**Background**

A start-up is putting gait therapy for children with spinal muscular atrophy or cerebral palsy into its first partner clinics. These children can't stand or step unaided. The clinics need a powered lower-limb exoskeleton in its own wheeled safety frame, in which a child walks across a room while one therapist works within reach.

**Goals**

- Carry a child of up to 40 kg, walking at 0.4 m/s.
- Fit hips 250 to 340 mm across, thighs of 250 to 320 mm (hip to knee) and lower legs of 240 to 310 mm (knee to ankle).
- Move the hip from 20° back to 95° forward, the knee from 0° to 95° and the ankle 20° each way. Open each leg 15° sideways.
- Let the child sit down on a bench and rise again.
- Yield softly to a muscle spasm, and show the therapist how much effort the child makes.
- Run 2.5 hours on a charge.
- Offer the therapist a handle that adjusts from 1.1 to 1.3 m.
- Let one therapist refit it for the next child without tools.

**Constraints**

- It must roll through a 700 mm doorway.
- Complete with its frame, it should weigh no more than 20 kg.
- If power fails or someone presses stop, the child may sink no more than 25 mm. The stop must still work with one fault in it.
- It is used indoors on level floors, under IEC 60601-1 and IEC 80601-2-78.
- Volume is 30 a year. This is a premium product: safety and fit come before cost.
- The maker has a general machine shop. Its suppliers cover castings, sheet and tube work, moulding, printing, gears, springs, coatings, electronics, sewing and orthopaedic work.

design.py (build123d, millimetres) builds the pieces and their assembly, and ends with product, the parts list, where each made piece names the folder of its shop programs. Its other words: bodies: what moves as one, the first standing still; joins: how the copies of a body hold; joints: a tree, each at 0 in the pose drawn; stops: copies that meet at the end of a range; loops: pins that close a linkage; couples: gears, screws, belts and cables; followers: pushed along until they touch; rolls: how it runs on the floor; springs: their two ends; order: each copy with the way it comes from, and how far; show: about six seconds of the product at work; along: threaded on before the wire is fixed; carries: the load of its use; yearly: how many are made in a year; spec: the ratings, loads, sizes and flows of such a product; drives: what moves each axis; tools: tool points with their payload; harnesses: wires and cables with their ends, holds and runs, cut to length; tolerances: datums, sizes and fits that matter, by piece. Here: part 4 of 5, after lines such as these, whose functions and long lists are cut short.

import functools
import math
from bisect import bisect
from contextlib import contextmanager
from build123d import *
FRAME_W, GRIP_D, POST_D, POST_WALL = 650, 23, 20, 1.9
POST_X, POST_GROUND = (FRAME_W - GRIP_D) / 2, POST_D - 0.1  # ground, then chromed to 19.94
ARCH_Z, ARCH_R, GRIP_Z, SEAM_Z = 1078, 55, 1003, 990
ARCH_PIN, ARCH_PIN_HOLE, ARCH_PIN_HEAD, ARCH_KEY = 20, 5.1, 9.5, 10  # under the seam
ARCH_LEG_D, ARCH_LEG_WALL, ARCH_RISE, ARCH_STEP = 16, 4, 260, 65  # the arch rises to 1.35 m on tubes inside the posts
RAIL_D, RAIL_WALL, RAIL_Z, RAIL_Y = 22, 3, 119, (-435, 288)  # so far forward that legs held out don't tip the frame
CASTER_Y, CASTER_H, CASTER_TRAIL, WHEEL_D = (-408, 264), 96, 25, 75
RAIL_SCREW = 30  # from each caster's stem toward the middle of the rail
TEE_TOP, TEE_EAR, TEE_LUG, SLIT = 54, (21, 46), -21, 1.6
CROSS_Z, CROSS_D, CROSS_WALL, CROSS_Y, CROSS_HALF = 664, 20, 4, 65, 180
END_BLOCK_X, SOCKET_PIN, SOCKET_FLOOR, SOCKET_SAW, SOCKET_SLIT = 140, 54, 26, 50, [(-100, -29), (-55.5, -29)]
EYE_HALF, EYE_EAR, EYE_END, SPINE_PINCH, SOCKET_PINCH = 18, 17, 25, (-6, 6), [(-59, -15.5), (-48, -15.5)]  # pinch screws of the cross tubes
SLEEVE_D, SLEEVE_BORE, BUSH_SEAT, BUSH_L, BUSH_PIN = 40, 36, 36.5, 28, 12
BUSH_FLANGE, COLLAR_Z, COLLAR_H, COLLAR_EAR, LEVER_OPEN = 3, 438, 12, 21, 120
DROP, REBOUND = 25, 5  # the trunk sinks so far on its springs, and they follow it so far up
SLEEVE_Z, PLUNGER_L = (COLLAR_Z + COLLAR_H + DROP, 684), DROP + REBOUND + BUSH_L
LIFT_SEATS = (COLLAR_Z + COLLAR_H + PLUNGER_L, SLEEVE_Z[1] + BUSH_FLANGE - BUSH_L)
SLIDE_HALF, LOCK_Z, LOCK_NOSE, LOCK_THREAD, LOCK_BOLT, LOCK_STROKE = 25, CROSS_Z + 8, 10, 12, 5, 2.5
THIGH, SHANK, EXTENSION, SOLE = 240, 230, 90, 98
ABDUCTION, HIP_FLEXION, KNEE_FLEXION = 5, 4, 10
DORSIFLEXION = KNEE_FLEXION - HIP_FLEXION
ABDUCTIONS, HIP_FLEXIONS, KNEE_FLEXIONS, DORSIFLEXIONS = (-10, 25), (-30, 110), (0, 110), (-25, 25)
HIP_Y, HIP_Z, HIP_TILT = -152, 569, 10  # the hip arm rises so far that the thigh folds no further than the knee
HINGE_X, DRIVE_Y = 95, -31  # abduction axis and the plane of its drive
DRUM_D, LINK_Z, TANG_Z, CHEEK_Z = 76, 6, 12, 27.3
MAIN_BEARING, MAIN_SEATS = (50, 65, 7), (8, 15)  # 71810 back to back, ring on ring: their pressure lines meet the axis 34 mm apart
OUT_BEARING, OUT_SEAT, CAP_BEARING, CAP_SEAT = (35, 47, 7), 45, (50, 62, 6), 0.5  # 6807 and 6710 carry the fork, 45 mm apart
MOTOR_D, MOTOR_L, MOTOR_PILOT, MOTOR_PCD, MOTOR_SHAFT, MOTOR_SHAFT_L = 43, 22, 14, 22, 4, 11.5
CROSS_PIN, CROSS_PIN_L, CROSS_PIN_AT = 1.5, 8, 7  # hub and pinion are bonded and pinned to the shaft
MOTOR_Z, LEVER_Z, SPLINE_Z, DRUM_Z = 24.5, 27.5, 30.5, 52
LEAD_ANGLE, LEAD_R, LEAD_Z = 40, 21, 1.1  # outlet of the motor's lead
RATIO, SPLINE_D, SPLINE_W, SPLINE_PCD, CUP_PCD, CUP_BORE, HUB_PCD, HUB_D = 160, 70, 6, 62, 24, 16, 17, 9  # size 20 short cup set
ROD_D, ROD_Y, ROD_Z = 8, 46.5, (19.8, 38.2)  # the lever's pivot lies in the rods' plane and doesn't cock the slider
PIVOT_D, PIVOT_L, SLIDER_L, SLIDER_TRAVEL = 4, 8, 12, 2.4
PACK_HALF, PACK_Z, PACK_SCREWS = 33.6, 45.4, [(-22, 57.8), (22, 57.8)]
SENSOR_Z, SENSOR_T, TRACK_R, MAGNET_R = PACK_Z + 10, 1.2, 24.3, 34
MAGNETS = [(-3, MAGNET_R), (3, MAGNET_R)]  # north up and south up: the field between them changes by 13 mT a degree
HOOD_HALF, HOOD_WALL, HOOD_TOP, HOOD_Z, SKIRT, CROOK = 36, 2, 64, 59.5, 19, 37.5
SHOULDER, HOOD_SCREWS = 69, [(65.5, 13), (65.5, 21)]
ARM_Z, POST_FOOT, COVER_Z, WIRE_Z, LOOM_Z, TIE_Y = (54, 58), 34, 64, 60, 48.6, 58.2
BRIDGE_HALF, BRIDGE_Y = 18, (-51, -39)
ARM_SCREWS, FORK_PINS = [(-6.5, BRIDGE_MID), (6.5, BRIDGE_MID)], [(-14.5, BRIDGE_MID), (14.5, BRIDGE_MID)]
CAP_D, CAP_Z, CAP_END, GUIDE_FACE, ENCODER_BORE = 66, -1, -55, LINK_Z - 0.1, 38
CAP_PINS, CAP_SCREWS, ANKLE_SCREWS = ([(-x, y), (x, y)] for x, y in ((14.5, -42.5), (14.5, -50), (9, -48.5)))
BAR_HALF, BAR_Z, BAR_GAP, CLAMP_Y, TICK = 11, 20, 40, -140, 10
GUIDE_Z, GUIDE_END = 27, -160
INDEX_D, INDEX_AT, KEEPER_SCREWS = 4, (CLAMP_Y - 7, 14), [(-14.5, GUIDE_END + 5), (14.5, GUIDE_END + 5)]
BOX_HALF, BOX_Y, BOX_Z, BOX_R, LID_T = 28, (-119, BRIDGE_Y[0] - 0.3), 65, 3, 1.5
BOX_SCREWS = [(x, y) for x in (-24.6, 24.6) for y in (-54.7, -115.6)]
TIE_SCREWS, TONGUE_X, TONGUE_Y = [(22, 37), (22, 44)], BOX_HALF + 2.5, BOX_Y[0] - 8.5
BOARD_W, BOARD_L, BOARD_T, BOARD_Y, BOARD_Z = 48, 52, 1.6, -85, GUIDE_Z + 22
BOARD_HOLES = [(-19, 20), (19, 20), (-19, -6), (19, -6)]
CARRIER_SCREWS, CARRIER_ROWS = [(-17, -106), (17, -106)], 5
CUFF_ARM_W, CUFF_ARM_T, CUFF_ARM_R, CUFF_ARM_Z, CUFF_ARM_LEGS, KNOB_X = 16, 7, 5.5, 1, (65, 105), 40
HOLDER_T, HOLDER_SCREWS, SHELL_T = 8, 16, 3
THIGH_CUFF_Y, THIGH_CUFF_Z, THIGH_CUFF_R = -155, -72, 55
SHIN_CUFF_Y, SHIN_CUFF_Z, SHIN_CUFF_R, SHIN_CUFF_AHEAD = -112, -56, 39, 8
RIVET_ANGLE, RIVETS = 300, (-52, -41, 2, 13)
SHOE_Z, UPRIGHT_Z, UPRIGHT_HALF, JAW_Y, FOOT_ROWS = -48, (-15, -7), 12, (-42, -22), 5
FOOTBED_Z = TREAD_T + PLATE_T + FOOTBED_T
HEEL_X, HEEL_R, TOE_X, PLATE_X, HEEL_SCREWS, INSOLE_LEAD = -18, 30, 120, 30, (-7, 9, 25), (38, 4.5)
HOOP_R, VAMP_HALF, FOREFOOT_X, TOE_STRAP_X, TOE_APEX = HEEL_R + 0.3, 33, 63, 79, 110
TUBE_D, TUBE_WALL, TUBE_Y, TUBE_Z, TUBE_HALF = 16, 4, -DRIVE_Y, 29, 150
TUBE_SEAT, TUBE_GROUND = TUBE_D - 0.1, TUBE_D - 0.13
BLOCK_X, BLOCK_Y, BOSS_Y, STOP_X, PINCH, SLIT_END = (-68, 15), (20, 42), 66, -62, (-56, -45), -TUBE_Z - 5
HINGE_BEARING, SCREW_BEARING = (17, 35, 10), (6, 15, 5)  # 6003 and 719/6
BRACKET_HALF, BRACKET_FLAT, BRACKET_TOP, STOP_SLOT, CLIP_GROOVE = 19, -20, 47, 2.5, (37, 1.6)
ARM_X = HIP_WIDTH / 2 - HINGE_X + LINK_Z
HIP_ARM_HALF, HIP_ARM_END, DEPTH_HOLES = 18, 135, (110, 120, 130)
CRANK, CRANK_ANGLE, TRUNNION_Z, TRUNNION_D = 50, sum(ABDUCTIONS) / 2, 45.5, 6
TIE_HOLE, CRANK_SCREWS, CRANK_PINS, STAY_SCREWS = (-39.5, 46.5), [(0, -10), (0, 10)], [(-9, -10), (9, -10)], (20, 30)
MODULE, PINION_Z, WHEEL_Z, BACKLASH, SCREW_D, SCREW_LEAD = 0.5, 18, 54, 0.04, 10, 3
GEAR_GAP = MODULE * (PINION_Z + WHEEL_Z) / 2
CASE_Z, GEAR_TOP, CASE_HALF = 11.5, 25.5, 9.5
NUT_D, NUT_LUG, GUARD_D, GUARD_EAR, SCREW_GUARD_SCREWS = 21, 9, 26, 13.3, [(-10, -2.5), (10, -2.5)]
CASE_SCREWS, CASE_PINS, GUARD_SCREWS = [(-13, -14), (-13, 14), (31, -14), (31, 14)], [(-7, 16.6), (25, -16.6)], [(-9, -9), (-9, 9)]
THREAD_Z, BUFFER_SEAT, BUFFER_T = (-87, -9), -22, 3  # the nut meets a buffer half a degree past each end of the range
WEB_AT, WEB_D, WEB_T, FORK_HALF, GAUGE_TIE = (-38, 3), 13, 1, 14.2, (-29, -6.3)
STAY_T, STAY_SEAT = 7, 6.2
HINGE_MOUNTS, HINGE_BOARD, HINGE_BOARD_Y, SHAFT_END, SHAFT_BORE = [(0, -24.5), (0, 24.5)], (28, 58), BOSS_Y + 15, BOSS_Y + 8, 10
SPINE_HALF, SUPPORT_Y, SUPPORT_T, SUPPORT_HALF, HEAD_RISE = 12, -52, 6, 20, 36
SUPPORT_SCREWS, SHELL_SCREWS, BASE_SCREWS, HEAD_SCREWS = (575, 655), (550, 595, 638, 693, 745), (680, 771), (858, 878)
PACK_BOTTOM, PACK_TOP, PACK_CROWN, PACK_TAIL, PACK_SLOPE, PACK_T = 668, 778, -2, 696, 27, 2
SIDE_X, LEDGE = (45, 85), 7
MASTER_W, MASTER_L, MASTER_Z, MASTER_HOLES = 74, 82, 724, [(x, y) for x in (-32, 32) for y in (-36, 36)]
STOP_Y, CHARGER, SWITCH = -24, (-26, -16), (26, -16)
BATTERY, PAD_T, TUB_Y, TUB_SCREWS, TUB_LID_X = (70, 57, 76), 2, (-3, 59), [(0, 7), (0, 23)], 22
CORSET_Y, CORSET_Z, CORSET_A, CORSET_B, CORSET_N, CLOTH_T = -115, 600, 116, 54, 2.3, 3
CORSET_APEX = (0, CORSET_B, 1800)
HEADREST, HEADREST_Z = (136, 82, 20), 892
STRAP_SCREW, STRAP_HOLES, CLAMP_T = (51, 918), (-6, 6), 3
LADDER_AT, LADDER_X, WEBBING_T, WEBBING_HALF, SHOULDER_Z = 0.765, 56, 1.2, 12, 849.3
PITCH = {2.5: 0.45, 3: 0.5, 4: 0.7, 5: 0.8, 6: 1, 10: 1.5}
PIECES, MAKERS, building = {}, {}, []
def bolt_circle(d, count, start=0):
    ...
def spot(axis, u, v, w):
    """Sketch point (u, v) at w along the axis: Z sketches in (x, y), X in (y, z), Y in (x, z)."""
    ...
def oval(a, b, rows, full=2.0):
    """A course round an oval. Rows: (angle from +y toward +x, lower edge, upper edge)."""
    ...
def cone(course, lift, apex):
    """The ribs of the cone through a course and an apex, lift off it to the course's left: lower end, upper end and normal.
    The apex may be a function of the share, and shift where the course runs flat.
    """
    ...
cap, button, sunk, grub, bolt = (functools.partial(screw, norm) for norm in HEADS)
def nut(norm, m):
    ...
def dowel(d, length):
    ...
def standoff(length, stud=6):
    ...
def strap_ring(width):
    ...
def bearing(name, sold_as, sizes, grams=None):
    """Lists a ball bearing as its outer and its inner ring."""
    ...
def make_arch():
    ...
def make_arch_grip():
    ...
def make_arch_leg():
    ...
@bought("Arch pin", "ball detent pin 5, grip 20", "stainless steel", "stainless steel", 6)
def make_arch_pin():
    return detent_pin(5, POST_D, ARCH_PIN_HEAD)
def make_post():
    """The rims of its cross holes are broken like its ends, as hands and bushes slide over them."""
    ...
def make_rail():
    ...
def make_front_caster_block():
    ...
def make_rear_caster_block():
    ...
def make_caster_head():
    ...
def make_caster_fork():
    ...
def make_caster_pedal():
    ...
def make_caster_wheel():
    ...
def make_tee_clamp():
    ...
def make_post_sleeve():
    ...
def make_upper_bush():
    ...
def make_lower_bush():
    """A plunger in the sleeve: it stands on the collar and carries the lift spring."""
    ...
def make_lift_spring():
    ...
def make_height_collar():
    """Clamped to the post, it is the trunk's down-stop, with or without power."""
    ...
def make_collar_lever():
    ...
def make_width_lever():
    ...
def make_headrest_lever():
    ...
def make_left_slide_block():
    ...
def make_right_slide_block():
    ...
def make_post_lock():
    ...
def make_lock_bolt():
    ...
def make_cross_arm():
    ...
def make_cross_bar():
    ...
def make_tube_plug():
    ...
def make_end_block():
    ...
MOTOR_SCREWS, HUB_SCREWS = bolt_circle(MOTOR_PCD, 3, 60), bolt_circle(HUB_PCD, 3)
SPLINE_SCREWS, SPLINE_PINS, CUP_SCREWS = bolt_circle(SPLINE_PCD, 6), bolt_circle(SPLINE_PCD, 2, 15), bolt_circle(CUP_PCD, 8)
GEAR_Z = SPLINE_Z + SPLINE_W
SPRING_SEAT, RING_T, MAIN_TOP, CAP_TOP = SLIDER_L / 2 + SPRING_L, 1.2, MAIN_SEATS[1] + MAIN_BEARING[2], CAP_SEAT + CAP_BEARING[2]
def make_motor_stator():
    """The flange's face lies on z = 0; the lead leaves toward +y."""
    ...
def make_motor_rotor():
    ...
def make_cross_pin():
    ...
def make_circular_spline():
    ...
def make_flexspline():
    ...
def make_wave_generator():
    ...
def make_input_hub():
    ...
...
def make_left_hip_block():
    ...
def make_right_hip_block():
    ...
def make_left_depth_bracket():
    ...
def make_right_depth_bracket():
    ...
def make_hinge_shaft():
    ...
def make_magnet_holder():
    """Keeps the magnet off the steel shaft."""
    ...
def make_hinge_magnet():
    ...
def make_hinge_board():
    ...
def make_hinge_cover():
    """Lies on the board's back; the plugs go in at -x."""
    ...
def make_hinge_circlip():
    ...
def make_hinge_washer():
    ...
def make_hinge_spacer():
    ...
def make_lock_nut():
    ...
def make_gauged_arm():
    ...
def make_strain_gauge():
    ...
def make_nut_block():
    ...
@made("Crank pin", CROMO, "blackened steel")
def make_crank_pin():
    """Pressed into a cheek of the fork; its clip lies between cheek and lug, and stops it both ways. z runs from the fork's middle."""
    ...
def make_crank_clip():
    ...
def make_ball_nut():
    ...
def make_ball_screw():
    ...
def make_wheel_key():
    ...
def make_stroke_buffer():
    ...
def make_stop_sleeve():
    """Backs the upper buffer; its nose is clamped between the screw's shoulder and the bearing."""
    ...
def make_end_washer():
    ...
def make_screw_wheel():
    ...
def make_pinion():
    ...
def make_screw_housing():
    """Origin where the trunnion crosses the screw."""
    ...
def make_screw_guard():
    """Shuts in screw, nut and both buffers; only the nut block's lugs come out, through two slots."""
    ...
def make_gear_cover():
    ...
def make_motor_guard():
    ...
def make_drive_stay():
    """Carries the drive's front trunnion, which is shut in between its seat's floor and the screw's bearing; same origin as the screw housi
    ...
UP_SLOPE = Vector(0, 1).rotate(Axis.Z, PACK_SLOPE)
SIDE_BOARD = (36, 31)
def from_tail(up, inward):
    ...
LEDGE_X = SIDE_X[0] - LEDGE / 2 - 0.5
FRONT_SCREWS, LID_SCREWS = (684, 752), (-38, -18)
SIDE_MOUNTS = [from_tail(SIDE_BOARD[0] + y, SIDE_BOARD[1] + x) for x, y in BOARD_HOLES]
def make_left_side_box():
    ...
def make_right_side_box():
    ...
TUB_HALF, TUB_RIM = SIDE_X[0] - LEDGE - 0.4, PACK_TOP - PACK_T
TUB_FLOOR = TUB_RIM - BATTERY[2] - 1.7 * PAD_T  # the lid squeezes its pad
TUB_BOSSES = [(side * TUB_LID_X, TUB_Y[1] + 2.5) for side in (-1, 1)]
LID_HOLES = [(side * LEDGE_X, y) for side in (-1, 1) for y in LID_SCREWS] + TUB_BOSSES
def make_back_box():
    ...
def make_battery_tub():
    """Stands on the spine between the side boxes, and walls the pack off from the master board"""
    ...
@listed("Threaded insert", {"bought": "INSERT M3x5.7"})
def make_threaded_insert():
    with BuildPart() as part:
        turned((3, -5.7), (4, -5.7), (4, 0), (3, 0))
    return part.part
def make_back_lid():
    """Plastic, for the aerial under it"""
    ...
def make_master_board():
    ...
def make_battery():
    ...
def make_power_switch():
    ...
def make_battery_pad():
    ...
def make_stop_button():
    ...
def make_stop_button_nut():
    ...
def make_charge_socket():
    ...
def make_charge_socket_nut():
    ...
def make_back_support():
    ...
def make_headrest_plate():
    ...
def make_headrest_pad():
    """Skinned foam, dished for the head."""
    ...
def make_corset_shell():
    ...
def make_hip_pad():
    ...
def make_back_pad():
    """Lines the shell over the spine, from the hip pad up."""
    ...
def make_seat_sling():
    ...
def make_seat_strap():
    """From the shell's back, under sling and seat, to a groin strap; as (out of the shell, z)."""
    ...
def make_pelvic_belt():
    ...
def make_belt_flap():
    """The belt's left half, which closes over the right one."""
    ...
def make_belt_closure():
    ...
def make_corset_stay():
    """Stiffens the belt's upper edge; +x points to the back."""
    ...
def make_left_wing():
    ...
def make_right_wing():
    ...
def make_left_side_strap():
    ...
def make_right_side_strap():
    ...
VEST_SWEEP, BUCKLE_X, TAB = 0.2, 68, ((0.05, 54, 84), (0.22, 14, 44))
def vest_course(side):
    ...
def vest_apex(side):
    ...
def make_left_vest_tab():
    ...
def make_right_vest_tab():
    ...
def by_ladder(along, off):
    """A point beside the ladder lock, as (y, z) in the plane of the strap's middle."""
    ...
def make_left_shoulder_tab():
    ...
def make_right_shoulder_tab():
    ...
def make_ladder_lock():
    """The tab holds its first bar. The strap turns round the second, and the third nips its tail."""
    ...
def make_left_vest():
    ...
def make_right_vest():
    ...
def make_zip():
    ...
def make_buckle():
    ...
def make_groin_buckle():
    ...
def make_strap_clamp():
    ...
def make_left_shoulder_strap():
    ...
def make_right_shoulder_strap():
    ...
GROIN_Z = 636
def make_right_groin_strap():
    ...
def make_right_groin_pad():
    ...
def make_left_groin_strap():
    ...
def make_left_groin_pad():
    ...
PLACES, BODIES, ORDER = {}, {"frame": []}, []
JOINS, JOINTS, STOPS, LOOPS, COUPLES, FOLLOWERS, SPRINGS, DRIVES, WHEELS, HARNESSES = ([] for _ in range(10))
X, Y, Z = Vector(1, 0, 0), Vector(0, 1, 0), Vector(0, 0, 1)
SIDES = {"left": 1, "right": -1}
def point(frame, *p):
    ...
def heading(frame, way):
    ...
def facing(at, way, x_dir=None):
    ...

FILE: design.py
class Bench:
    """Puts copies on one body, in one frame, and notes the steps. With a name it builds a group aside."""

    def __init__(self, frame, body, name=None, steps=ORDER):
        self.frame, self.body, self.name, self.steps = frame, body, name, [] if name else steps

    def on(self, body=None, frame=None):
        return Bench(frame or self.frame, body or self.body, steps=self.steps)

    def copy(self, piece, at=Location(), body=None):
        piece = piece if isinstance(piece, str) else piece.features["name"]
        PLACES.setdefault(piece, []).append(self.frame * at)
        name = f"{piece}-{len(PLACES[piece])}"
        BODIES.setdefault(body or self.body, []).append(name)
        return name

    def step(self, copies, way, travel, **words):
        self.steps.append({"put": copies, **(words or {"from": heading(self.frame, way), "travel": travel})})
        return copies

    def put(self, piece, at=Location(), way=Z, travel=50, **joins):
        name = self.step([self.copy(piece, at)], way, travel)[0]
        for kind, others in joins.items():
            JOINS.extend([name, other, kind] for other in ([others] if isinstance(others, str) else others))
        return name

    def screws(self, piece, centres, face, way=Z, travel=None, beside=None):
        """Fasteners whose origins lie on a face; they come from way, and to there from beside."""
        axis = "XYZ"[[abs(v) for v in way].index(1)]
        travel = travel or MAKERS[piece]().bounding_box().size.Z + 4
        path = {"path": [point(Rot(*self.frame.orientation), move) for move in (way * travel, beside)]} if beside else {}
        return self.step([self.copy(piece, facing(spot(axis, u, v, face), way)) for u, v in centres], way, round(travel), **path)

    def dowels(self, piece, centres, face, way, seat, travel=None):
        pins = self.screws(piece, centres, face, way, travel)
        JOINS.extend([pin, seat, "press"] for pin in pins)
        return pins

    def bearing(self, rings, at, way, housing, turning, fit="press"):
        outer, inner = self.step([self.copy(rings[0], at), self.copy(rings[1], at, turning)], way, 30)
        JOINS.append([outer, housing, fit])
        return inner

    def strap(self, piece, tab, way, loop=None, **joins):
        """A strap that is fast at its end, and at its start a ring and the tab that closes it. loop: the piece that holds the ring."""
        band = self.put(piece, way=way, travel=100, **joins)
        piece(), tab()
        if loop:
            loop()
            loop = band if loop is piece else self.put(loop, way=loop.features["rib"](0.5)[2], **joins)
        low, high, out = piece.features["rib"](0)
        self.put(strap_ring(5 * math.ceil((high - low).length / 5 - 0.1)), facing((low + high) / 2, out, (high - low).cross(out)), out, 20, sew=loop or joins["sew"])
        self.put(tab, way=tab.features["rib"](0.5)[2], sew=band)

    def take(self, group, way, travel):
        ORDER.append({"group": group.name, "steps": group.steps})
        self.step(["@" + group.name], way, travel)


def joint(name, kind, on, moves, frame, at, axis, span=None, **words):
    JOINTS.append({"name": name, "type": kind, "on": on, "moves": moves, "at": point(frame, at), "axis": heading(frame, axis), **({"range": list(span)} if span else {}), **words})


def stops(name, span, *pairs):
    STOPS.extend({"joint": name, "at": end, "between": list(pair)} for end, pair in zip(span, pairs * 2))


def from_pose(span, pose):
    return [end - pose for end in span]


MAIN_RINGS = bearing("Main bearing", "thin section angular contact bearing 50 x 65 x 7, 25 degrees, sealed, matched for back to back, 7 kN", MAIN_BEARING, 51)
CAP_RINGS = bearing("Cap bearing", "thin section bearing 50 x 62 x 6, radial, sealed, 2.7 kN", CAP_BEARING, 35)
OUT_RINGS = bearing("Output bearing", "thin section bearing 35 x 47 x 7, radial, sealed, 3.2 kN", OUT_BEARING, 29)
HINGE_RINGS = bearing("Hinge bearing", "BEARING 6003", HINGE_BEARING)
SCREW_RINGS = bearing("Screw bearing", "angular contact ball bearing 719/6, 6 x 15 x 5", SCREW_BEARING, 4)
HOME, ORIGIN = Location(), (0, 0, 0)
SAGITTAL = facing(ORIGIN, X, Y)


def flexion_drive(name, link_piece, upper, lower, top, bottom, side, sense, span, housing_piece):
    """One series-elastic drive between the bodies upper and lower, whose frames are top and bottom."""
    unit, rotor, slider = (f"{name} {what}" for what in ("gear", "rotor", "slider"))

    motor, seat = Bench(top, unit, f"{name} motor"), Pos(0, 0, MOTOR_Z) * Rot(0, 0, side * LEAD_ANGLE)
    neck = motor.put(make_motor_housing)
    stator, shaft = motor.step([motor.copy(make_motor_stator, seat), motor.copy(make_motor_rotor, Pos(0, 0, MOTOR_Z), rotor)], -Z, 50)
    motor.screws(sunk(3, 6), bolt_circle(MOTOR_PCD, 3, 60 + side * LEAD_ANGLE), LEVER_Z)
    motor.put(make_grease_shield, Pos(0, 0, LEVER_Z + 2), glue=neck)
    plug = motor.on(rotor)
    hub = plug.put(make_input_hub, glue=shaft)
    plug.put(make_cross_pin, facing((0, 0, MOTOR_Z + CROSS_PIN_AT), Y), Y, press=[hub, shaft])
    generator = plug.put(make_wave_generator)
    plug.screws(cap(2.5, 6), HUB_SCREWS, GEAR_Z - 2.5)

    output = Bench(bottom, lower, f"{name} output")
    arm = output.put(make_output_arm)
    output.put(make_encoder_ring, Pos(0, 0, ARM_Z[0] - 1.5), -Z, glue=arm)

    pack = Bench(top, slider, f"{name} slide")
    block = pack.put(make_slider)
    pack.dowels(dowel(PIVOT_D, PIVOT_L), [(0, ROD_Y)], (sum(ROD_Z) - PIVOT_L) / 2, Z, block, 30)
    for z in ROD_Z:
        pack.put(make_slider_bush, facing((-SLIDER_L / 2, ROD_Y, z), X), X, press=block)
    springs = Bench(top, upper, f"{name} spring pack")
    cage = springs.put(make_spring_frame)
    springs.take(pack, -Y, 40)
    for z in ROD_Z:
        for end in (-1, 1):
            inner, outer = (end * SLIDER_L / 2, ROD_Y, z), (end * SPRING_SEAT, ROD_Y, z)
            SPRINGS.append({"copy": springs.on(slider).put(make_spring, facing(inner, X * end), -Y), "from": [upper, point(top, outer)], "to": [slider, point(top, inner)]})
        springs.put(make_guide_rod, facing((0, ROD_Y, z), X), X, 75, press=cage)

    drum = Bench(top, unit, f"{name} drum")
    housing = drum.put(housing_piece)
    for centre, north in zip(MAGNETS, (Z, -Z)):
        drum.put(make_deflection_magnet, facing((*centre, DRUM_Z - 1 - north.Z), north), glue=housing)
    race = drum.bearing(OUT_RINGS, Pos(0, 0, OUT_SEAT), Z, housing, lower)
    drum.take(output, Z, 40)
    cup = drum.on(lower, bottom).put(make_flexspline, way=-Z)
    drum.on(lower, bottom).screws(cap(4, 10), CUP_SCREWS, OUT_SEAT - 3, -Z, 30)
    drum.put(make_grease_seal, Pos(0, 0, GEAR_Z + 0.4), -Z)
    spline = Bench(top, unit, f"{name} spline")
    spline.dowels(dowel(3, 16), SPLINE_PINS, GEAR_Z + 4.5, -Z, spline.put(make_circular_spline))
    drum.take(spline, -Z, 50)
    drum.put(make_spring_lever, way=-Z)
    drum.take(motor, -Z, 40)
    drum.screws(sunk(3, 20), SPLINE_SCREWS, MOTOR_Z, -Z, 45)
    drum.take(springs, Y, 40)

    drive = Bench(top, upper, f"{name} drive")
    link = drive.put(link_piece)
    races = [drive.bearing(MAIN_RINGS, Pos(0, 0, z), Z, link, unit, "glue") for z in MAIN_SEATS]
    drive.put(make_bore_ring, Pos(0, 0, MAIN_TOP), snap=link)
    drive.take(drum, Z, 40)
    drive.on(unit).put(make_bearing_shim, Pos(0, 0, CAP_TOP), -Z)
    drive.screws(sunk(4, 16), PACK_SCREWS, LINK_Z, -Z)
    drive.screws(standoff(10), PACK_SCREWS, PACK_Z)
    sensor = drive.put(make_sensor_board, Pos(0, 0, SENSOR_Z))
    JOINS.extend([[race, arm, "press"], *([r, neck, "press"] for r in races)])

    swing = math.degrees(math.atan(SLIDER_TRAVEL / ROD_Y))
    joint(f"{name} spring", "hinge", upper, unit, top, (0, 0, MAIN_SEATS[1]), Z, (-swing, swing))
    joint(f"{name} slider", "slide", upper, slider, top, (0, ROD_Y, ROD_Z[0]), X)
    joint(name, "hinge", unit, lower, top, (0, 0, OUT_SEAT), Z * sense, span)
    joint(f"{name} rotor", "hinge", unit, rotor, top, (0, 0, MOTOR_Z), Z * sense)
    stops(f"{name} spring", (-swing, swing), (block, cage))
    LOOPS.append({"type": "slot", "between": [unit, slider], "at": point(top, 0, ROD_Y, sum(ROD_Z) / 2), "axis": heading(top, Z), "along": heading(top, Y)})
    COUPLES.append({"follows": f"{name} rotor", "drive": name, "ratio": -RATIO, "between": [generator, cup], "unit": True})
    # 0.13 N m x 160 x 0.7 rated; the peak takes 14 A for a moment
    DRIVES.append({"joint": name, "by": [stator, shaft], "rated": 14.5, "peak": 60, "speed": 180})
    return drive, dict(name=name, side=side, top=top, bottom=bottom, upper=upper, lower=lower, unit=unit, neck=neck, link=link, stator=stator, sensor=sensor, cage=cage, arm=arm)


def close_fork(drive, parts, group, base, cap_piece, cover_piece, fastener, centres):
    """Hangs the lower link between output arm and motor cap."""
    group.dowels(dowel(4, 12), FORK_PINS, POST_FOOT - 6, Z, base)
    group.dowels(dowel(3, 8), CAP_PINS, GUIDE_FACE + 4.5, -Z, base)
    fork = drive.on(parts["lower"], parts["bottom"])
    fork.take(group, -Z, 70)
    fork.screws(cap(5, 20), ARM_SCREWS, POST_FOOT + 10, Z, 40)
    outer, inner = fork.step([fork.copy(piece, Pos(0, 0, CAP_SEAT), body) for piece, body in zip(CAP_RINGS, (parts["lower"], parts["unit"]))], -Z, 30)
    JOINS.append([inner, parts["neck"], "press"])
    drive.on(parts["unit"]).put(cover_piece, way=-Z, travel=30)
    fork.put(cap_piece, way=-Z, travel=30, glue=outer)
    fork.screws(fastener, centres, CAP_Z, -Z)


def link_box(drive, parts):
    box = Bench(parts["bottom"], parts["lower"], parts["name"] + " box")
    mounts = [(x, y + BOARD_Y) for x, y in BOARD_HOLES]
    parts["guide"] = box.put(make_link_guide)
    box.screws(standoff(BOARD_Z - GUIDE_Z), mounts, GUIDE_Z)
    parts["board"] = box.put(make_drive_board, Pos(0, BOARD_Y, BOARD_Z))
    box.screws(button(3, 6), mounts, BOARD_Z + BOARD_T)
    box.put(make_box_cover)
    box.screws(cap(2.5, 10), BOX_SCREWS, GUIDE_Z - 5, -Z, 32)
    parts["ties"] = box.put(make_left_cable_bracket if parts["side"] > 0 else make_right_cable_bracket, way=-Y)
    box.screws(button(2.5, 6), [(parts["side"] * x, z) for x, z in TIE_SCREWS], BOX_Y[0] - 2.5, -Y)
    close_fork(drive, parts, box, parts["guide"], make_motor_cap, make_rotor_cover, sunk(3, 12), CAP_SCREWS)


def telescope(name, above, drive, below):
    """Slides the next drive into a link's guide. A pin keeps the length, and the cam lever takes out the play."""
    link = Bench(above["bottom"], above["lower"])
    link.take(drive, -Y, 130)
    stud = link.screws(bolt(6, 25), [(0, CLAMP_Y)], LINK_Z + 4.5, -Z)[0]
    PLACES[bolt(6, 25)][-1] = link.frame * facing((0, CLAMP_Y, LINK_Z + 4.5), -Z, Y)
    link.put(make_cam_lever, facing((0, CLAMP_Y, GUIDE_Z - 1), Z, X * above["side"]))
    front, pin, pulled = X * -above["side"], f"{name} pin", 2 * BRIDGE_HALF + 5
    index = link.on(pin).screws("Index pin", [INDEX_AT], front.X * BRIDGE_HALF, front)[0]
    joint(name, "slide", above["lower"], below["upper"], link.frame, (0, CLAMP_Y, 13), -Y, (0, EXTENSION), holds_by=[index, below["link"]], after={"lift": EXTENSION, pin: pulled})
    joint(pin, "slide", above["lower"], pin, link.frame, spot("X", *INDEX_AT, front.X * (BRIDGE_HALF - 3)), front, (0, pulled), comes_out=True)
    STOPS.append({"joint": pin, "at": 0, "between": [index, above["guide"]]})
    stops(name, (0, EXTENSION), (stud, below["link"]))


def cuff(parts, way, carrier_piece, y, z, r, ahead, shell_piece, pad_piece, straps, rivets=()):
    link = Bench(parts["bottom"], parts["lower"])
    link.put(carrier_piece, way=-Z, travel=20)
    link.screws(sunk(4, 12), CARRIER_SCREWS, CUFF_ARM_Z, -Z)
    if y > CLAMP_Y:
        link.put(make_guide_keeper, way=-Z, travel=20)
    link.screws(sunk(3, 12), KEEPER_SCREWS, CUFF_ARM_Z, -Z)

    arm, face = Bench(link.frame, link.body, parts["name"] + " cuff"), ahead + r + SHELL_T
    outer = face + HOLDER_T + CUFF_ARM_T
    arm.put(make_cuff_holder, facing((way * face, y, z), X * way, Z))
    wrap = arm.on(frame=link.frame * facing((way * ahead, y, z), Y, Z * way))
    shell = wrap.put(shell_piece, way=-Y)
    wrap.screws(sunk(4, 12), [(0, -HOLDER_SCREWS), (0, HOLDER_SCREWS)], r, -Y)
    posts = [wrap.put(make_rivet_post, plane.location, -plane.z_dir, 15) for plane in rivets]
    lining = wrap.put(pad_piece, travel=130, sew=shell)
    for strap, tab, loop in straps:
        wrap.strap(strap, tab, -Y, loop, sew=shell if loop else lining)
    for plane, post in zip(rivets, posts):
        wrap.put(make_rivet_cap, plane.location, plane.z_dir, 15, press=post)
    arm.put(make_cuff_arm, facing((way * outer, y, CUFF_ARM_Z), Z, X * way), X * way)
    arm.screws("Star knob", [(y, z)], way * outer, X * way)
    link.take(arm, X * way, 150)
    link.screws("Star knob", [(way * KNOB_X, y)], GUIDE_FACE, Z, 18, X * way * 40)

def sandal(parts):
    side = parts["side"]
    shoe = Bench(parts["bottom"] * facing((0, -SOLE, SHOE_Z), Y, X * -side), parts["lower"], parts["name"] + " sandal")
    plate = shoe.put(make_left_foot_plate if side > 0 else make_right_foot_plate)
    tread = shoe.put(make_tread, way=-Z, glue=plate)
    midsole = shoe.put(make_midsole, glue=tread)
    bed = shoe.put(make_footbed, glue=[midsole, plate])
    parts["insole"], parts["shoe"] = shoe.put(make_pressure_insole, glue=bed), shoe.frame
    counter = shoe.put(make_heel_counter, Pos(0, 0, FOOTBED_Z), glue=plate)
    shoe.put(make_toe_strap, facing((TOE_STRAP_X, 0, FOOTBED_Z), X, Y), X, glue=midsole)
    forefoot, instep, ankle = (shoe.on(frame=shoe.frame * facing((x, 0, FOOTBED_Z + z), X.rotate(Axis.Y, tilt) * side, Y * side)) for x, z, tilt in ((FOREFOOT_X, 0, 0), (20, 18, 35), (-2, 75, 90)))
    forefoot.strap(make_forefoot_strap, make_forefoot_tab, Y, make_forefoot_loop, glue=midsole)
    instep.strap(make_instep_strap, make_instep_tab, Y, sew=counter)
    ankle.strap(make_ankle_strap, make_ankle_tab, Y, sew=counter)
    foot = shoe.on(frame=parts["bottom"])
    heel = [(-side * x, PLATE_MID - SOLE) for x in HEEL_SCREWS]
    foot.put(make_left_upright if side > 0 else make_right_upright)
    foot.screws(button(4, 16), heel, UPRIGHT_Z[1])
    foot.screws(button(4, 8), heel[-1:], 2 * SHOE_Z - UPRIGHT_Z[0], -Z)
    return shoe


def abduction_drive(word, side):
    """The hip block with its hinge, and the ball screw that pushes the gauged arm."""
    fixed, handed = Pos(side * HINGE_X, DRIVE_Y, HIP_Z), Rot(0, 0, 90 - 90 * side)
    swung = fixed * Rot(0, -side * ABDUCTION, 0)
    block, hip, case, nut_body, spindle, rotor = (f"{word} {what}" for what in ("hip block", "hip", "screw case", "ball nut", "ball screw", "abduction rotor"))
    pivot, pin = Vector(-CRANK, 0, TRUNNION_Z), Vector(CRANK_PIN[0], 0, CRANK_PIN[1]).rotate(Axis.Y, -ABDUCTION)
    line, reach = fixed * handed * facing(pivot, pivot - pin, Y.cross(pivot - pin)), (pivot - pin).length

    bare, seat = Bench(line * Pos(GEAR_GAP, 0), case, f"{word} pinion"), Pos(0, 0, GEAR_TOP) * Rot(0, 180, 0)
    meshed = bare.on(rotor, bare.frame * Rot(0, 0, 180 / PINION_Z))
    stator, shaft = bare.step([bare.copy(make_motor_stator, Rot(0, 0, -90) * seat), meshed.copy(make_motor_rotor, seat)], Z, 30)
    pinion = meshed.put(make_pinion, way=-Z, glue=shaft)
    meshed.put(make_cross_pin, facing((0, 0, GEAR_TOP - CROSS_PIN_AT), Y), Y, press=[pinion, shaft])
    motor = Bench(line, case, f"{word} abduction motor")
    motor.dowels(dowel(3, 8), CASE_PINS, CASE_Z + 5, -Z, motor.put(make_gear_cover))
    motor.take(bare, Z, 30)
    motor.screws(button(3, 6), [(x + GEAR_GAP, y) for x, y in bolt_circle(MOTOR_PCD, 3, -30)], GEAR_TOP - 3, -Z, 25)
    motor.put(make_motor_guard, travel=30)
    motor.screws(button(3, 6), GUARD_SCREWS, GEAR_TOP + 3)

    drive = Bench(line, case, f"{word} screw drive")
    housing = drive.put(make_screw_housing)
    turning = Bench(line, spindle, f"{word} spindle")
    rod, ball_nut = turning.step([turning.copy(make_ball_screw), turning.copy(make_ball_nut, Pos(0, 0, -reach), nut_body)], Z, 50)
    turning.on(nut_body).put(make_nut_block, Pos(0, 0, -reach), travel=80, glue=ball_nut)  # threadlocker
    turning.put(make_stroke_buffer, Pos(0, 0, BUFFER_SEAT - BUFFER_T), press=rod)
    turning.put(make_stop_sleeve)
    # The lower bearing is pressed on the screw, which stands on its bare end; it then slides into the housing, in retaining compound,
    # while the screw is pressed into the upper bearing against a tube on that one's inner ring.
    races = [turning.on(case).bearing(SCREW_RINGS, Pos(0, 0, -6), Z, housing, spindle, "glue"), drive.bearing(SCREW_RINGS, Pos(0, 0, CASE_Z - 5), Z, housing, spindle)]
    turning.put(make_stroke_buffer, Pos(0, 0, THREAD_Z[0]), -Z, press=rod)
    turning.put(make_end_washer, Pos(0, 0, THREAD_Z[0] - 2), -Z)
    turning.screws(button(5, 10), [(0, 0)], THREAD_Z[0] - 2, -Z)
    drive.take(turning, -Z, 40)
    drive.on(spindle).put(make_wheel_key, way=X, travel=40)
    wheel = drive.on(spindle).put(make_screw_wheel)
    drive.on(spindle).put(nut("ISO4035", 6), Pos(0, 0, CASE_Z + 6), glue=wheel)  # threadlocker
    drive.take(motor, Z, 30)
    drive.screws(button(3, 8), CASE_SCREWS, CASE_Z - 3, -Z)
    drive.put(make_screw_guard, way=-Z, travel=100)
    for way in (-X, X):
        drive.screws(button(2.5, 8), SCREW_GUARD_SCREWS, way.X * GUARD_EAR, way)

    crank = Bench(swung, hip, f"{word} crank")
    bracket, flat = crank.put(make_left_depth_bracket if side > 0 else make_right_depth_bracket), crank.on(frame=swung * handed)
    flat.dowels(dowel(4, 12), CRANK_PINS, BRACKET_FLAT + 5, -X, bracket)
    arm = flat.put(make_gauged_arm, way=-X)
    flat.screws(button(5, 16), CRANK_SCREWS, BRACKET_FLAT - 8, -X, 50)
    web = facing((side * WEB_AT[0], FORK_HALF + WEB_T, WEB_AT[1]), Y, X)
    gauge = crank.put(make_strain_gauge, web, Y, glue=arm)

    bench = Bench(fixed, block, f"{word} hip")
    body = bench.put(make_left_hip_block if side > 0 else make_right_hip_block)
    for y, way in zip(CLIP_SEATS, (-Y, Y)):
        bench.put(make_hinge_circlip, facing((0, y + 0.05, 0), Y), way, snap=body)
    moving = bench.on(hip, swung)
    hinge = [bench.bearing(HINGE_RINGS, facing((0, BLOCK_Y[0], 0), Y), -Y, body, hip)]
    moving.put(make_hinge_spacer, facing((0, BLOCK_Y[0] + HINGE_BEARING[2], 0), Y), Y)
    hinge.append(bench.bearing(HINGE_RINGS, facing((0, BOSS_Y, 0), -Y), Y, body, hip))
    moving.put(make_hinge_washer, facing((0, BRACKET_HALF, 0), Y), -Y)
    moving.take(crank, -Y, 50)
    axle = moving.put(make_hinge_shaft, facing(ORIGIN, Y), -Y, 90)
    moving.put(make_lock_nut, facing((0, BOSS_Y, 0), Y), Y)
    holder = moving.put(make_magnet_holder, facing((0, SHAFT_END, 0), Y), Y, glue=axle)
    moving.put(make_hinge_magnet, facing((0, SHAFT_END + 1.5, 0), Y), Y, glue=holder)
    bench.screws(standoff(HINGE_BOARD_Y - BOSS_Y), HINGE_MOUNTS, BOSS_Y, Y)
    sensor, cover = (bench.put(piece, facing((0, HINGE_BOARD_Y, 0), Y, X * side), Y) for piece in (make_hinge_board, make_hinge_cover))
    bench.screws(button(3, 8), HINGE_MOUNTS, HINGE_BOARD_Y + BOARD_T + 1.5, Y)
    bench.take(drive, X * -side, 60)
    bench.dowels(dowel(TRUNNION_D, 30), [(-side * CRANK, TRUNNION_Z)], BLOCK_Y[0] - 9, Y, body)
    fork = bench.on(hip, flat.frame)
    for way in (-Y, Y):
        stub = fork.dowels("Crank pin", [CRANK_PIN], 0, way, arm, 50)
        fork.put(make_crank_clip, facing(spot("Y", *CRANK_PIN, way.Y * FORK_HALF), -way, X), -X, 20, snap=stub)
    front = Bench(fixed * Pos(-side * CRANK, 0, TRUNNION_Z) * Rot(0, 90 - 90 * side, 0), block, f"{word} stay")
    stay = front.put(make_drive_stay)
    front.dowels(dowel(TRUNNION_D, 18), [(0, 0)], -BLOCK_Y[0] - STAY_SEAT, Y, stay)
    bench.take(front, -Y, 50)
    bench.screws(cap(4, 30), [(side * (x - CRANK), TRUNNION_Z) for x in STAY_SCREWS], BLOCK_Y[0] - 22, -Y, 60)
    JOINS.extend([*([r, rod, "press"] for r in races), *([r, axle, "press"] for r in hinge)])

    main = Bench(fixed, block)
    main.take(bench, X * side, 100)
    stop = main.screws(button(4, 5), [(side * STOP_X, TUBE_Z)], BLOCK_Y[1], Y)[0]
    main.put(make_width_lever, facing(spot("Y", side * PINCH[0], PINCH[1], BLOCK_Y[1]), Y, X * side), Y)

    name = f"{word} abduction"
    joint(f"{word} width", "slide", "trunk", block, fixed, (0, TUBE_Y, TUBE_Z), X * side, WIDTH_RANGE, holds_by=[body, "Pelvis tube-1"])
    stops(f"{word} width", WIDTH_RANGE, (stop, "Pelvis tube-2"))
    # The whole range needs the feet lifted over the rails
    joint(name, "hinge", block, hip, fixed, (0, BLOCK_Y[0], 0), Y * -side, from_pose(ABDUCTIONS, ABDUCTION), after={"lift": 140})
    joint(f"{word} trunnion", "hinge", block, case, line, ORIGIN, Y)
    joint(f"{word} stroke", "slide", case, nut_body, line, (0, 0, -reach), Z)
    joint(f"{word} ball screw", "hinge", case, spindle, line, ORIGIN, Z)
    joint(f"{word} abduction rotor", "hinge", case, rotor, line, (GEAR_GAP, 0, GEAR_TOP), Z)
    LOOPS.append({"between": [nut_body, hip], "at": point(line, 0, 0, -reach), "axis": heading(line, Y)})
    COUPLES.append({"follows": f"{word} ball screw", "drive": f"{word} stroke", "ratio": -360 / SCREW_LEAD, "between": [rod, ball_nut], "unit": True})
    COUPLES.append({"follows": f"{word} abduction rotor", "drive": f"{word} ball screw", "ratio": -WHEEL_Z / PINION_Z, "between": [pinion, wheel]})
    # 0.13 N m x 314 x 0.85 rated
    DRIVES.append({"joint": name, "by": [stator, shaft], "rated": 34, "peak": 40, "speed": 90})
    return dict(name=name, side=side, fixed=fixed, swung=swung, line=line, stator=stator, gauge=gauge, web=swung * web, sensor=sensor, cover=cover, stay=stay, block=body)


def leg(word, side, swung):
    """Hip, knee and ankle, joined by their telescopes."""
    upright_leg = swung * facing((side * (ARM_X - LINK_Z), HIP_Y - DRIVE_Y, 0), X * side, Y * side)
    hip_top, thigh = upright_leg * Rot(0, 0, side * (HIP_TILT - 90)), upright_leg * Rot(0, 0, -side * HIP_FLEXION)
    knee_top = thigh * Pos(0, -THIGH)
    shank = knee_top * Rot(0, 0, side * KNEE_FLEXION)
    ankle_top = shank * Pos(0, -SHANK)
    foot = ankle_top * Rot(0, 0, -side * DORSIFLEXION)

    drive, hip = flexion_drive(f"{word} hip", make_hip_arm, f"{word} hip", f"{word} thigh", hip_top, thigh, side, -side, from_pose(HIP_FLEXIONS, HIP_FLEXION), make_left_hip_housing if side > 0 else make_right_hip_housing)
    link_box(drive, hip)
    arm = Bench(hip_top, f"{word} hip")
    arm.take(drive, Z, 60)
    arm.screws(cap(5, 25), [(0, y) for y in DEPTH_HOLES[1:]], BAR_Z)

    drive, knee = flexion_drive(f"{word} knee", make_thigh_slide, f"{word} lower thigh", f"{word} shank", knee_top, shank, side, side, from_pose(KNEE_FLEXIONS, KNEE_FLEXION), make_left_knee_housing if side > 0 else make_right_knee_housing)
    link_box(drive, knee)
    telescope(f"{word} thigh length", hip, drive, knee)

    drive, ankle = flexion_drive(f"{word} ankle", make_shank_slide, f"{word} lower shank", f"{word} foot", ankle_top, foot, side, -side, from_pose(DORSIFLEXIONS, DORSIFLEXION), make_gear_housing)
    heel = Bench(foot, f"{word} foot", f"{word} heel")
    ankle["bracket"] = heel.put(make_foot_bracket)
    close_fork(drive, ankle, heel, ankle["bracket"], make_ankle_cap, make_ankle_rotor_cover, sunk(5, 16), ANKLE_SCREWS)
    telescope(f"{word} shank length", knee, drive, ankle)
    Bench(foot, f"{word} foot").take(sandal(ankle), -Z, 30)
    for way in (-X, X):
        Bench(foot, f"{word} foot").screws(cap(4, 14), FOOT_SCREWS, way.X * BRIDGE_HALF, way)
    return hip, knee, ankle


def covers(parts):
    top, bottom = Bench(parts["top"], parts["upper"]), Bench(parts["bottom"], parts["lower"])
    parts["hood"] = top.put(make_left_hood if parts["side"] > 0 else make_right_hood, travel=60)
    for way in (-X, X):
        top.screws(button(2.5, 6), HOOD_SCREWS, way.X * HOOD_HALF, way)
    parts["cover"] = top.put(make_sensor_cover, travel=20)
    top.screws(sunk(3, 14), PACK_SCREWS, COVER_Z)
    parts["arm cover"] = bottom.put(make_arm_cover, travel=20)
    bottom.screws(button(3, 12), FORK_PINS, COVER_Z)


def back_box():
    """Master board, battery and the four drive boards of the hips."""
    box = Bench(HOME, "trunk", "back box")
    box.put(make_back_support)
    box.put(make_back_box, way=Y)
    box.screws(sunk(4, 12), [(0, z) for z in BASE_SCREWS], SUPPORT_Y - SUPPORT_T, -Y)
    box.screws(nut("ISO4032", 4), [(0, z) for z in BASE_SCREWS], SUPPORT_Y + PACK_T, Y)
    mounts, wall = [(x, MASTER_Z + z) for x, z in MASTER_HOLES], SUPPORT_Y + PACK_T
    card = Bench(HOME, "trunk", "master")
    parts = {"master": card.put(make_master_board, facing((0, wall + 7, MASTER_Z), Y, -X))}
    card.step([card.copy(standoff(7, 0), facing((x, wall, z), Y)) for x, z in mounts], -Y, 15)
    card.screws(button(3, 5), mounts, wall + 7 + BOARD_T, Y)
    box.take(card, Y, 30)
    box.screws(button(3, 5), mounts, SUPPORT_Y, -Y)
    up = Vector(0, UP_SLOPE.X, UP_SLOPE.Y)
    for word, side in SIDES.items():
        end = Bench(HOME, "trunk", f"{word} side box")
        end.put(make_left_side_box if side > 0 else make_right_side_box)
        floor, inward = SIDE_X[1] - 2, X * -side
        end.screws(standoff(12, 0), SIDE_MOUNTS, side * floor, inward, 50)
        end.screws(sunk(3, 6), SIDE_MOUNTS, side * SIDE_X[1], -inward)
        for axis, x, fastener in (("hip", floor - 12, standoff(15)), ("abduction", floor - 27 - BOARD_T, button(3, 6))):
            at = facing((side * x, *from_tail(*SIDE_BOARD)), inward, up.cross(inward))
            parts[f"{word} {axis}"] = end.put(make_drive_board, at, inward)
            end.screws(fastener, SIDE_MOUNTS, side * (x - BOARD_T), inward, 40)
        box.take(end, -inward, 30)
        box.screws(button(3, 6), [(side * LEDGE_X, z) for z in FRONT_SCREWS], SUPPORT_Y, -Y)
    trunk.take(box, -Y, 120)
    trunk.screws(sunk(5, 16), [(0, z) for z in SUPPORT_SCREWS], SUPPORT_Y - SUPPORT_T, -Y)
    tub = trunk.put(make_battery_tub, travel=120)
    trunk.dowels("Threaded insert", TUB_BOSSES, TUB_RIM, Z, tub)
    trunk.screws(cap(4, 12), TUB_SCREWS, PACK_BOTTOM + 4, Z, 120)
    parts["pack"] = Pos(0, sum(TUB_Y) / 2, TUB_FLOOR + PAD_T)
    trunk.put(make_battery_pad, parts["pack"] * Pos(0, 0, -PAD_T), travel=90, glue=tub)
    parts["battery"] = trunk.put(make_battery, parts["pack"], travel=90)
    return parts


def back_lid(parts):
    lid = Bench(Pos(0, 0, PACK_TOP), "trunk", "back lid")
    plate = lid.put(make_back_lid, Pos(0, 0, -PACK_TOP))
    parts["switch"] = lid.put(make_power_switch, Pos(*SWITCH), snap=plate)
    for name, piece, its_nut, at in (("socket", make_charge_socket, make_charge_socket_nut, CHARGER), ("stop", make_stop_button, make_stop_button_nut, (0, STOP_Y))):
        parts[name] = lid.put(piece, Pos(*at))
        lid.put(its_nut, facing((*at, -PACK_T), -Z), -Z, 22)
    lid.put(make_battery_pad, facing((0, sum(TUB_Y) / 2, -PACK_T), -Z, X), -Z, glue=plate)
    trunk.take(lid, Z, 60)
    trunk.screws(button(3, 8), LID_HOLES, PACK_TOP)


def safety_frame():
    arch, posts, locks = Bench(HOME, "arch", "arch"), {}, {}
    lowest, highest = RAIL_Z + TEE_TOP - COLLAR_Z, SEAM_Z - ARCH_PIN - ARCH_PIN_HEAD / 2 - SLEEVE_Z[1] - BUSH_FLANGE - 3
    bow = arch.put(make_arch)
    grip = arch.step([arch.copy(make_arch_grip)], Z, 0, along=bow)[0]
    JOINS.append([grip, bow, "glue"])
    for word, side in SIDES.items():
        handed = Rot(0, 0, 90 - 90 * side)
        trunk.put(make_end_block, Pos(side * END_BLOCK_X, 0, CROSS_Z), X * side, 70)
        trunk.put(make_tube_plug, facing((side * CROSS_HALF, CROSS_Y, CROSS_Z), X * side), X * side, press=CROSS_BAR)
        trunk.put(make_cross_arm, Pos(0, 0, CROSS_Z) * handed, X * side)
        trunk.screws(cap(6, 35), [(side * END_BLOCK_X, y) for y in (-EYE_EAR, 0, CROSS_Y, CROSS_Y + EYE_EAR)], CROSS_Z + EYE_HALF)

        post = Pos(side * POST_X, 0, 0)
        slide = Bench(post, "trunk", f"{word} sleeve")
        sleeve = slide.put(make_post_sleeve, Pos(0, 0, SLEEVE_Z[0]))
        slide.put(make_upper_bush, facing((0, 0, SLEEVE_Z[1] + BUSH_FLANGE), -Z, -X), press=sleeve)
        plunger, stop, lever = (f"{word} {what}" for what in ("plunger", "collar", "collar lever"))
        SPRINGS.append({"copy": slide.put(make_lift_spring, Pos(0, 0, LIFT_SEATS[0]), -Z, 200), "from": ["trunk", point(post, 0, 0, LIFT_SEATS[1])], "to": [plunger, point(post, 0, 0, LIFT_SEATS[0])]})
        bush = slide.on(plunger).put(make_lower_bush, Pos(0, 0, COLLAR_Z + COLLAR_H), -Z)
        keeper = slide.dowels(dowel(3, 8), [(0, SLEEVE_Z[0] + BUSH_PIN)], SLEEVE_D / 2 - 8, Y, sleeve)[0]
        block = slide.put(make_left_slide_block if side > 0 else make_right_slide_block, Pos(0, 0, CROSS_Z), travel=60, glue=sleeve)
        slide.screws(grub(5, 5), [(0, CROSS_Z)], -SLIDE_HALF, -Y)
        lock, nose = f"{word} post lock", facing((0, SLIDE_HALF, LOCK_Z), Y, X)
        coil, catch = slide.step([slide.copy(make_post_lock, nose), slide.copy(make_lock_bolt, nose, lock)], Y, 30)
        locks[word] = coil, post * nose
        trunk.take(slide, X * side, 50)
        socket_end = trunk.on(frame=post * Pos(0, 0, CROSS_Z))
        socket_end.screws(cap(6, 12), [(-side * SOCKET_PIN, 0)], 15)
        socket_end.screws(cap(5, 20), [(side * x, z) for x, z in SOCKET_PINCH], -8, -Y)

        # Both levers stand behind their sleeves, within the frame's width; the right collar is turned over for that
        ring_bench = Bench(post * Pos(0, 0, COLLAR_Z + COLLAR_H * (side < 0)) * Rot(0, 0, -40 * side) * Rot(0, 90 - 90 * side, 0), stop, stop)
        collar = ring_bench.put(make_height_collar)
        ring_bench.on(lever).put(make_collar_lever, facing((-14, COLLAR_EAR, COLLAR_H / 2), -X, Z * side), -X)
        trunk.take(ring_bench, -Z, 60)

        base = Bench(post * Pos(0, 0, RAIL_Z), "frame", f"{word} base")
        rail = base.put(make_rail)
        clamp = base.on(frame=base.frame * handed)
        tee = clamp.put(make_tee_clamp, way=Y, travel=330, clamp=rail)
        clamp.screws(cap(5, 14), [(0, TEE_LUG)], 7, X)
        tube = base.put(make_post, Pos(0, 0, -RAIL_Z), clamp=tee)
        clamp.screws(cap(5, 16), [TEE_EAR], -8, -Y)
        for end, y, piece, turn in zip(("front", "rear"), CASTER_Y, (make_front_caster_block, make_rear_caster_block), (0, 180)):
            caster, seat = f"{word} {end}", Pos(0, y, CASTER_H - RAIL_Z)
            axle = (0, y + CASTER_TRAIL, WHEEL_D / 2 - RAIL_Z)
            base.put(piece, Pos(0, y) * Rot(0, 0, turn), Y * y, 80)
            base.screws(grub(5, 30), [(0, y - math.copysign(RAIL_SCREW, y))], math.sqrt((RAIL_D / 2 - RAIL_WALL) ** 2 - 2**2) - 30, -Z)
            unit = [base.copy(make_caster_head, seat), *(base.copy(p, seat, f"{caster} fork") for p in (make_caster_fork, make_caster_pedal)), base.copy(make_caster_wheel, facing(axle, X), f"{caster} wheel")]
            base.step(unit, -Z, 30)
            joint(f"{caster} swivel", "hinge", "frame", f"{caster} fork", base.frame * seat, ORIGIN, Z)
            joint(f"{caster} wheel", "hinge", f"{caster} fork", f"{caster} wheel", base.frame, axle, X)
            WHEELS.append([f"{caster} wheel", unit[-1]])
        trunk.take(base, -Z, 570)
        stem, posts[f"{word} arch pin"] = arch.put(make_arch_leg, post * Pos(0, 0, SEAM_Z), -Z, glue=bow), (post, tube)

        joint(stop, "slide", "frame", stop, post, (0, 0, COLLAR_Z + COLLAR_H / 2), Z, (lowest, highest + DROP), holds_by=[collar, tube], after={lever: LEVER_OPEN, "lift": highest})
        joint(lever, "screw", stop, lever, ring_bench.frame, (6, COLLAR_EAR, COLLAR_H / 2), -X, (0, LEVER_OPEN), pitch=PITCH[6])
        joint(plunger, "slide", "trunk", plunger, post, (0, 0, SLEEVE_Z[0] + BUSH_PIN), Z, (-REBOUND, DROP))
        joint(lock, "slide", "trunk", lock, post * nose, ORIGIN, -Z, (0, LOCK_STROKE))
        stops(lock, (0, LOCK_STROKE), (catch, coil))
        stops(stop, (lowest, highest + DROP), (collar, tee), (collar, sleeve))
        STOPS.append({"joint": plunger, "at": -REBOUND, "between": [bush, keeper]})
        FOLLOWERS.append({"joint": plunger, "between": [bush, collar], "toward": -1})
    trunk.take(arch, Z, ARCH_RISE + 90)
    undone = dict.fromkeys(posts, POST_D + 5)
    for name, (post, tube) in posts.items():
        key = trunk.on("frame", post).screws(button(4, 4), [(0, SEAM_Z - ARCH_KEY)], -POST_D / 2, -X)[0]
        index = trunk.on(name, post).screws("Arch pin", [(0, SEAM_Z - ARCH_PIN)], POST_D / 2, Y)[0]
        joint(name, "slide", "frame", name, post, (0, POST_D / 2 - 1, SEAM_Z - ARCH_PIN), Y, (0, undone[name]), comes_out=True)
        STOPS.append({"joint": name, "at": 0, "between": [index, tube]})
    joint("arch height", "slide", "frame", "arch", post, (0, 0, SEAM_Z), Z, (0, ARCH_RISE), holds_by=[index, stem], after=undone)
    JOINTS.insert(0, JOINTS.pop())
    stops("arch height", (0, ARCH_RISE), (bow, tube), (stem, key))

    seated = {f"{word} {name}": value for word in SIDES for name, value in (("hip", 104), ("knee", 98), ("collar lever", LEVER_OPEN), ("collar", lowest))}
    # The legs move the trunk. Without power the post locks catch it within one pitch, wherever the collars stand.
    joint("lift", "slide", "frame", "trunk", post, (0, 0, CROSS_Z), Z, (lowest - DROP, highest), holds_by=[bush, collar], after=seated)
    JOINTS.insert(0, JOINTS.pop())
    stops("lift", (lowest - DROP, highest), (sleeve, collar), (block, index))
    return locks


def on_shell(angle, z, lift):
    """A point on the corset's cone, and the normal there."""
    foot, _, out = cone(oval(CORSET_A, CORSET_B, [(angle + k, z - CORSET_Z, z) for k in (-1, 1)], CORSET_N), lift, CORSET_APEX)(0.5)
    return foot + Vector(0, CORSET_Y, CORSET_Z), out


def on_vest(side, share, x):
    """A point on a tab of the vest, and the normal there."""
    low, high, normal = cone(vest_course(side), CLOTH_T + 2, vest_apex(side))(share)
    return point(SAGITTAL, low + (high - low) * ((side * x - low.Z) / (high.Z - low.Z))), Vector(heading(SAGITTAL, normal))


def corset():
    head = Bench(facing((0, SUPPORT_Y - SUPPORT_T, HEADREST_Z), -Y, X), "trunk", "headrest")
    plate = head.put(make_headrest_plate)
    head.put(make_headrest_pad, Pos(0, 0, 4), glue=plate)
    trunk.take(head, -Y, 50)
    for z, way in zip(HEAD_SCREWS, (X, -X)):
        trunk.put(make_headrest_lever, facing((0, SUPPORT_Y, z), Y, way), Y)

    waist = trunk.on(frame=Pos(0, CORSET_Y, CORSET_Z))
    shell = waist.put(make_corset_shell, way=-Y, travel=130)
    waist.screws(sunk(4, 8), [(0, z - CORSET_Z) for z in SHELL_SCREWS], CORSET_B, -Y)
    waist.put(make_back_pad, way=-Y, travel=130, sew=shell)
    lining = waist.put(make_hip_pad, way=-Y, travel=130, sew=shell)
    sling = waist.put(make_seat_sling, way=-Z, travel=20, sew=lining)
    belt = waist.put(make_pelvic_belt, way=-Y, travel=130, sew=shell)
    flap = waist.put(make_belt_flap, way=X - Y, travel=130, sew=[shell, waist.put(make_belt_closure, way=-Y, sew=belt)])
    halves = []
    for side, girdle, wing, strap, half, tab, tail, shoulder in (
        (1, flap, make_left_wing, make_left_side_strap, make_left_vest, make_left_vest_tab, make_left_shoulder_tab, make_left_shoulder_strap),
        (-1, belt, make_right_wing, make_right_side_strap, make_right_vest, make_right_vest_tab, make_right_shoulder_tab, make_right_shoulder_strap),
    ):
        waist.put(wing, way=X * side, sew=shell)
        seat, out = on_shell(side * 88, 708, SHELL_T + CLOTH_T)
        trunk.put(make_corset_stay, facing(seat, out, Z.cross(out) * side), out, sew=girdle)
        halves.append(trunk.put(half, SAGITTAL, Z * 0.1 - Y, 130))
        over = trunk.on(frame=Pos(side * LADDER_X, 0, 0) * SAGITTAL)
        seat, across = Vector(by_ladder(0, 0)), Vector(vest_apex(side))
        out = across.cross(Vector(by_ladder(1, 0)) - seat).normalized()
        ladder = over.put(make_ladder_lock, facing(seat, out, out.cross(across)), out)
        loop, band = (over.step([over.copy(piece)], Z, 0, in_place="threaded")[0] for piece in (tail, shoulder))
        JOINS.extend([[loop, halves[-1], "sew"], [ladder, loop, "sew"], [band, ladder, "tie"]])
        anchor = trunk.on(frame=facing((side * STRAP_SCREW[0], SUPPORT_Y - SUPPORT_T + WEBBING_T, STRAP_SCREW[1]), Y, X))
        anchor.put(make_strap_clamp, travel=15)
        anchor.screws(button(4, 8), [(x, 0) for x in STRAP_HOLES], CLAMP_T)
        band = waist.put(strap, way=X * side - Y, sew=girdle)
        seat, out = on_vest(side, 0.09, BUCKLE_X)
        trunk.put(make_buckle, facing(seat, out, out.cross(Vector(side * 0.7, 0, 1))), out, sew=[trunk.put(tab, SAGITTAL, out, sew=halves[-1]), band])
    trunk.put(make_zip, SAGITTAL, -Y, sew=halves)
    for side, girdle, strap, padding, at, angle in (
        (-1, belt, make_right_groin_strap, make_right_groin_pad, Pos(-22, 0, 0) * Rot(0, 0, -10), 206),
        (1, flap, make_left_groin_strap, make_left_groin_pad, Pos(100, -5, 0) * Rot(0, 0, -18), 157),
    ):
        seat, out = on_shell(side * 30, 545, SHELL_T)
        under = trunk.put(make_seat_strap, facing((seat.X, seat.Y, 0), out.cross(Z), (out.X, out.Y, 0)), -Z, 4, sew=[shell, sling])
        seat, out = on_shell(angle, GROIN_Z, SHELL_T + CLOTH_T)
        buckle = trunk.put(make_groin_buckle, facing(seat, out, Z.cross(out)), out, sew=girdle)
        trunk.put(padding, at * SAGITTAL, -Y, sew=trunk.put(strap, at * SAGITTAL, -Y, 140, sew=[buckle, under]))


trunk = Bench(HOME, "trunk")
trunk.put(make_spine)
for height in (HIP_Z - TUBE_Z, HIP_Z + TUBE_Z):
    trunk.put(make_pelvis_tube, Pos(0, 0, height), X, 130)
    trunk.screws(grub(6, 6), [(0, height)], TUBE_GROUND / 2 + 6, Y)
CROSS_BAR = trunk.put(make_cross_bar, Pos(0, CROSS_Y, CROSS_Z), X, 300)
trunk.screws(cap(6, 35), [(0, CROSS_Y), *((x, CROSS_Y + EYE_EAR) for x in SPINE_PINCH)], CROSS_Z + EYE_HALF)
HIPS = {word: abduction_drive(word, side) for word, side in SIDES.items()}
BACK = back_box()
LEGS = {word: leg(word, side, HIPS[word]["swung"]) for word, side in SIDES.items()}

for word, side in SIDES.items():
    hip, knee, ankle = LEGS[word]
    for drive_parts in LEGS[word]:
        covers(drive_parts)
    for box in (Bench(drive_parts["bottom"], drive_parts["lower"]) for drive_parts in (hip, knee)):
        box.put(make_box_lid, travel=20)
        box.screws(button(2.5, 6), BOX_SCREWS, BOX_Z)
    cuff(hip, side, make_left_thigh_carrier if side > 0 else make_right_thigh_carrier, THIGH_CUFF_Y, THIGH_CUFF_Z, THIGH_CUFF_R, 0, make_thigh_shell, make_thigh_pad, [(make_upper_thigh_strap, make_upper_thigh_tab, None), (make_lower_thigh_strap, make_lower_thigh_tab, None)])
    cuff(knee, -side, make_left_shin_carrier if side > 0 else make_right_shin_carrier, SHIN_CUFF_Y, SHIN_CUFF_Z, SHIN_CUFF_R, SHIN_CUFF_AHEAD, make_shin_shell, make_shin_pad, [(make_upper_shin_strap, make_upper_shin_tab, make_shin_loop), (make_lower_shin_strap, make_lower_shin_tab, make_lower_shin_strap)], shin_rivets(*RIVETS))
LOCKS = safety_frame()
back_lid(BACK)
corset()


# Rails: the battery gives 21.6 V and 30 A through the 30 A blade fuse F1; its 151 Wh last 2.7 hours at the 55 W of walking.
# Each side's VM (four motors, 12.8 A) has a soft-start transistor, a 16 A relay, and slow fuses of 10 A for the leg and 5 A for its abduction.
# Through the 2 A fuse F3 and the power switch, the master's converters give 12 V 2 A and 3.3 V 1 A. The charger has the 2 A fuse F2.
# 12 V feeds eight drive boards (0.11 A each), two post locks (0.17 A), two insoles (0.03 A), the relays and the master's logic: 1.45 A in all.
# Each drive board steps 12 V down to 5 V 2 A, of which it takes 0.23 A, and makes 3.3 V from that.
# Motors: 3.2 A rated, 14 A for a moment (6 A from VM), each on three 50 A half bridges of its own drive board, which measures two phase currents.
# The joint's loom has a screened cable for the phases, and another, on its own plug, for Hall sensors, encoder, angle and load.
# The bus runs from the master to the four boards beside it, and from each hip's board on to knee, ankle and insole.
# It has two wires each for VM and ground, and CAN on a twisted pair, which the two insoles terminate.
# The stop button has two contacts, which the master reads apart: one feeds the relays, the other the transistors, and neither leaves the back box.
# Either cuts VM and drops the post locks, as the power switch, a flat battery or a tripped pack do. The relays then put VM on the brake resistors.

BUS = ["+12V", "VM", "VM", "CAN_H", "GND", "GND", "GND", "CAN_L"]
SUPPLY, CAN, PHASES = ["+12V", "VM", "VM", "GND", "GND"], ["CAN_H", "CAN_L"], ["U", "V", "W"]
POWER = ["U", "GND", "V", "W"]  # a plug's last ground pin takes its cable's screen
FEEDBACK = ["+5V", "GND", "HALL1", "HALL2", "HALL3", "ANGLE", "ENC_A", "ENC_B", "LOAD"]
SENSOR, INSOLE, GAUGE = ["+5V", "GND", "ANGLE", "LOAD"], ["+12V", "GND", *CAN], ["+5V", "GND", "SIG+", "SIG-"]
PANEL, STOP, LOCK = ["CHARGE", "GND", "LOGIC", "ON"], ["+12V", "RUN_A", "FEED_B", "RUN_B"], ["HOLD", "LOCKS"]
PORTS = [(word, axis) for word in SIDES for axis in ("hip", "abduction")]
HALLS, MOTOR_AMPS, BOARD_AMPS, INSOLE_AMPS, LOCK_AMPS = [net for net in FEEDBACK if net not in SENSOR[2:]], 3.2, 0.11, 0.03, 0.17
SIGNAL, STRIP = ("AWG28 PTFE white", 0.01), 4  # jackets end so far past their last tie
LOOM_WIRES = {"U": ("AWG24 PTFE brown", MOTOR_AMPS), "V": ("AWG24 PTFE orange", MOTOR_AMPS), "W": ("AWG24 PTFE blue", MOTOR_AMPS), "+5V": ("AWG28 PTFE red", 0.08), "GND": ("AWG28 PTFE black", 0.08)}
# A cable as its kind, its diameter, and each core's net, colour and current
PHASE_CABLE = ("3x0.25 screened PTFE robot cable", 2.9, [(net, colour, MOTOR_AMPS) for net, colour in zip(PHASES, ("brown", "orange", "blue"))])
FEEDBACK_CABLE = ("9x0.05 screened PTFE robot cable", 2.9, [(net, colour, 0.16 if net in SENSOR[:2] else 0.01) for net, colour in zip(FEEDBACK, ("red", "black", "yellow", "brown", "grey", "green", "blue", "violet", "white"))])
CAN_CABLE = ("2x0.08 twisted pair, PTFE robot cable", 1.7, [(net, colour, 0.04) for net, colour in zip(CAN, ("white", "blue"))])
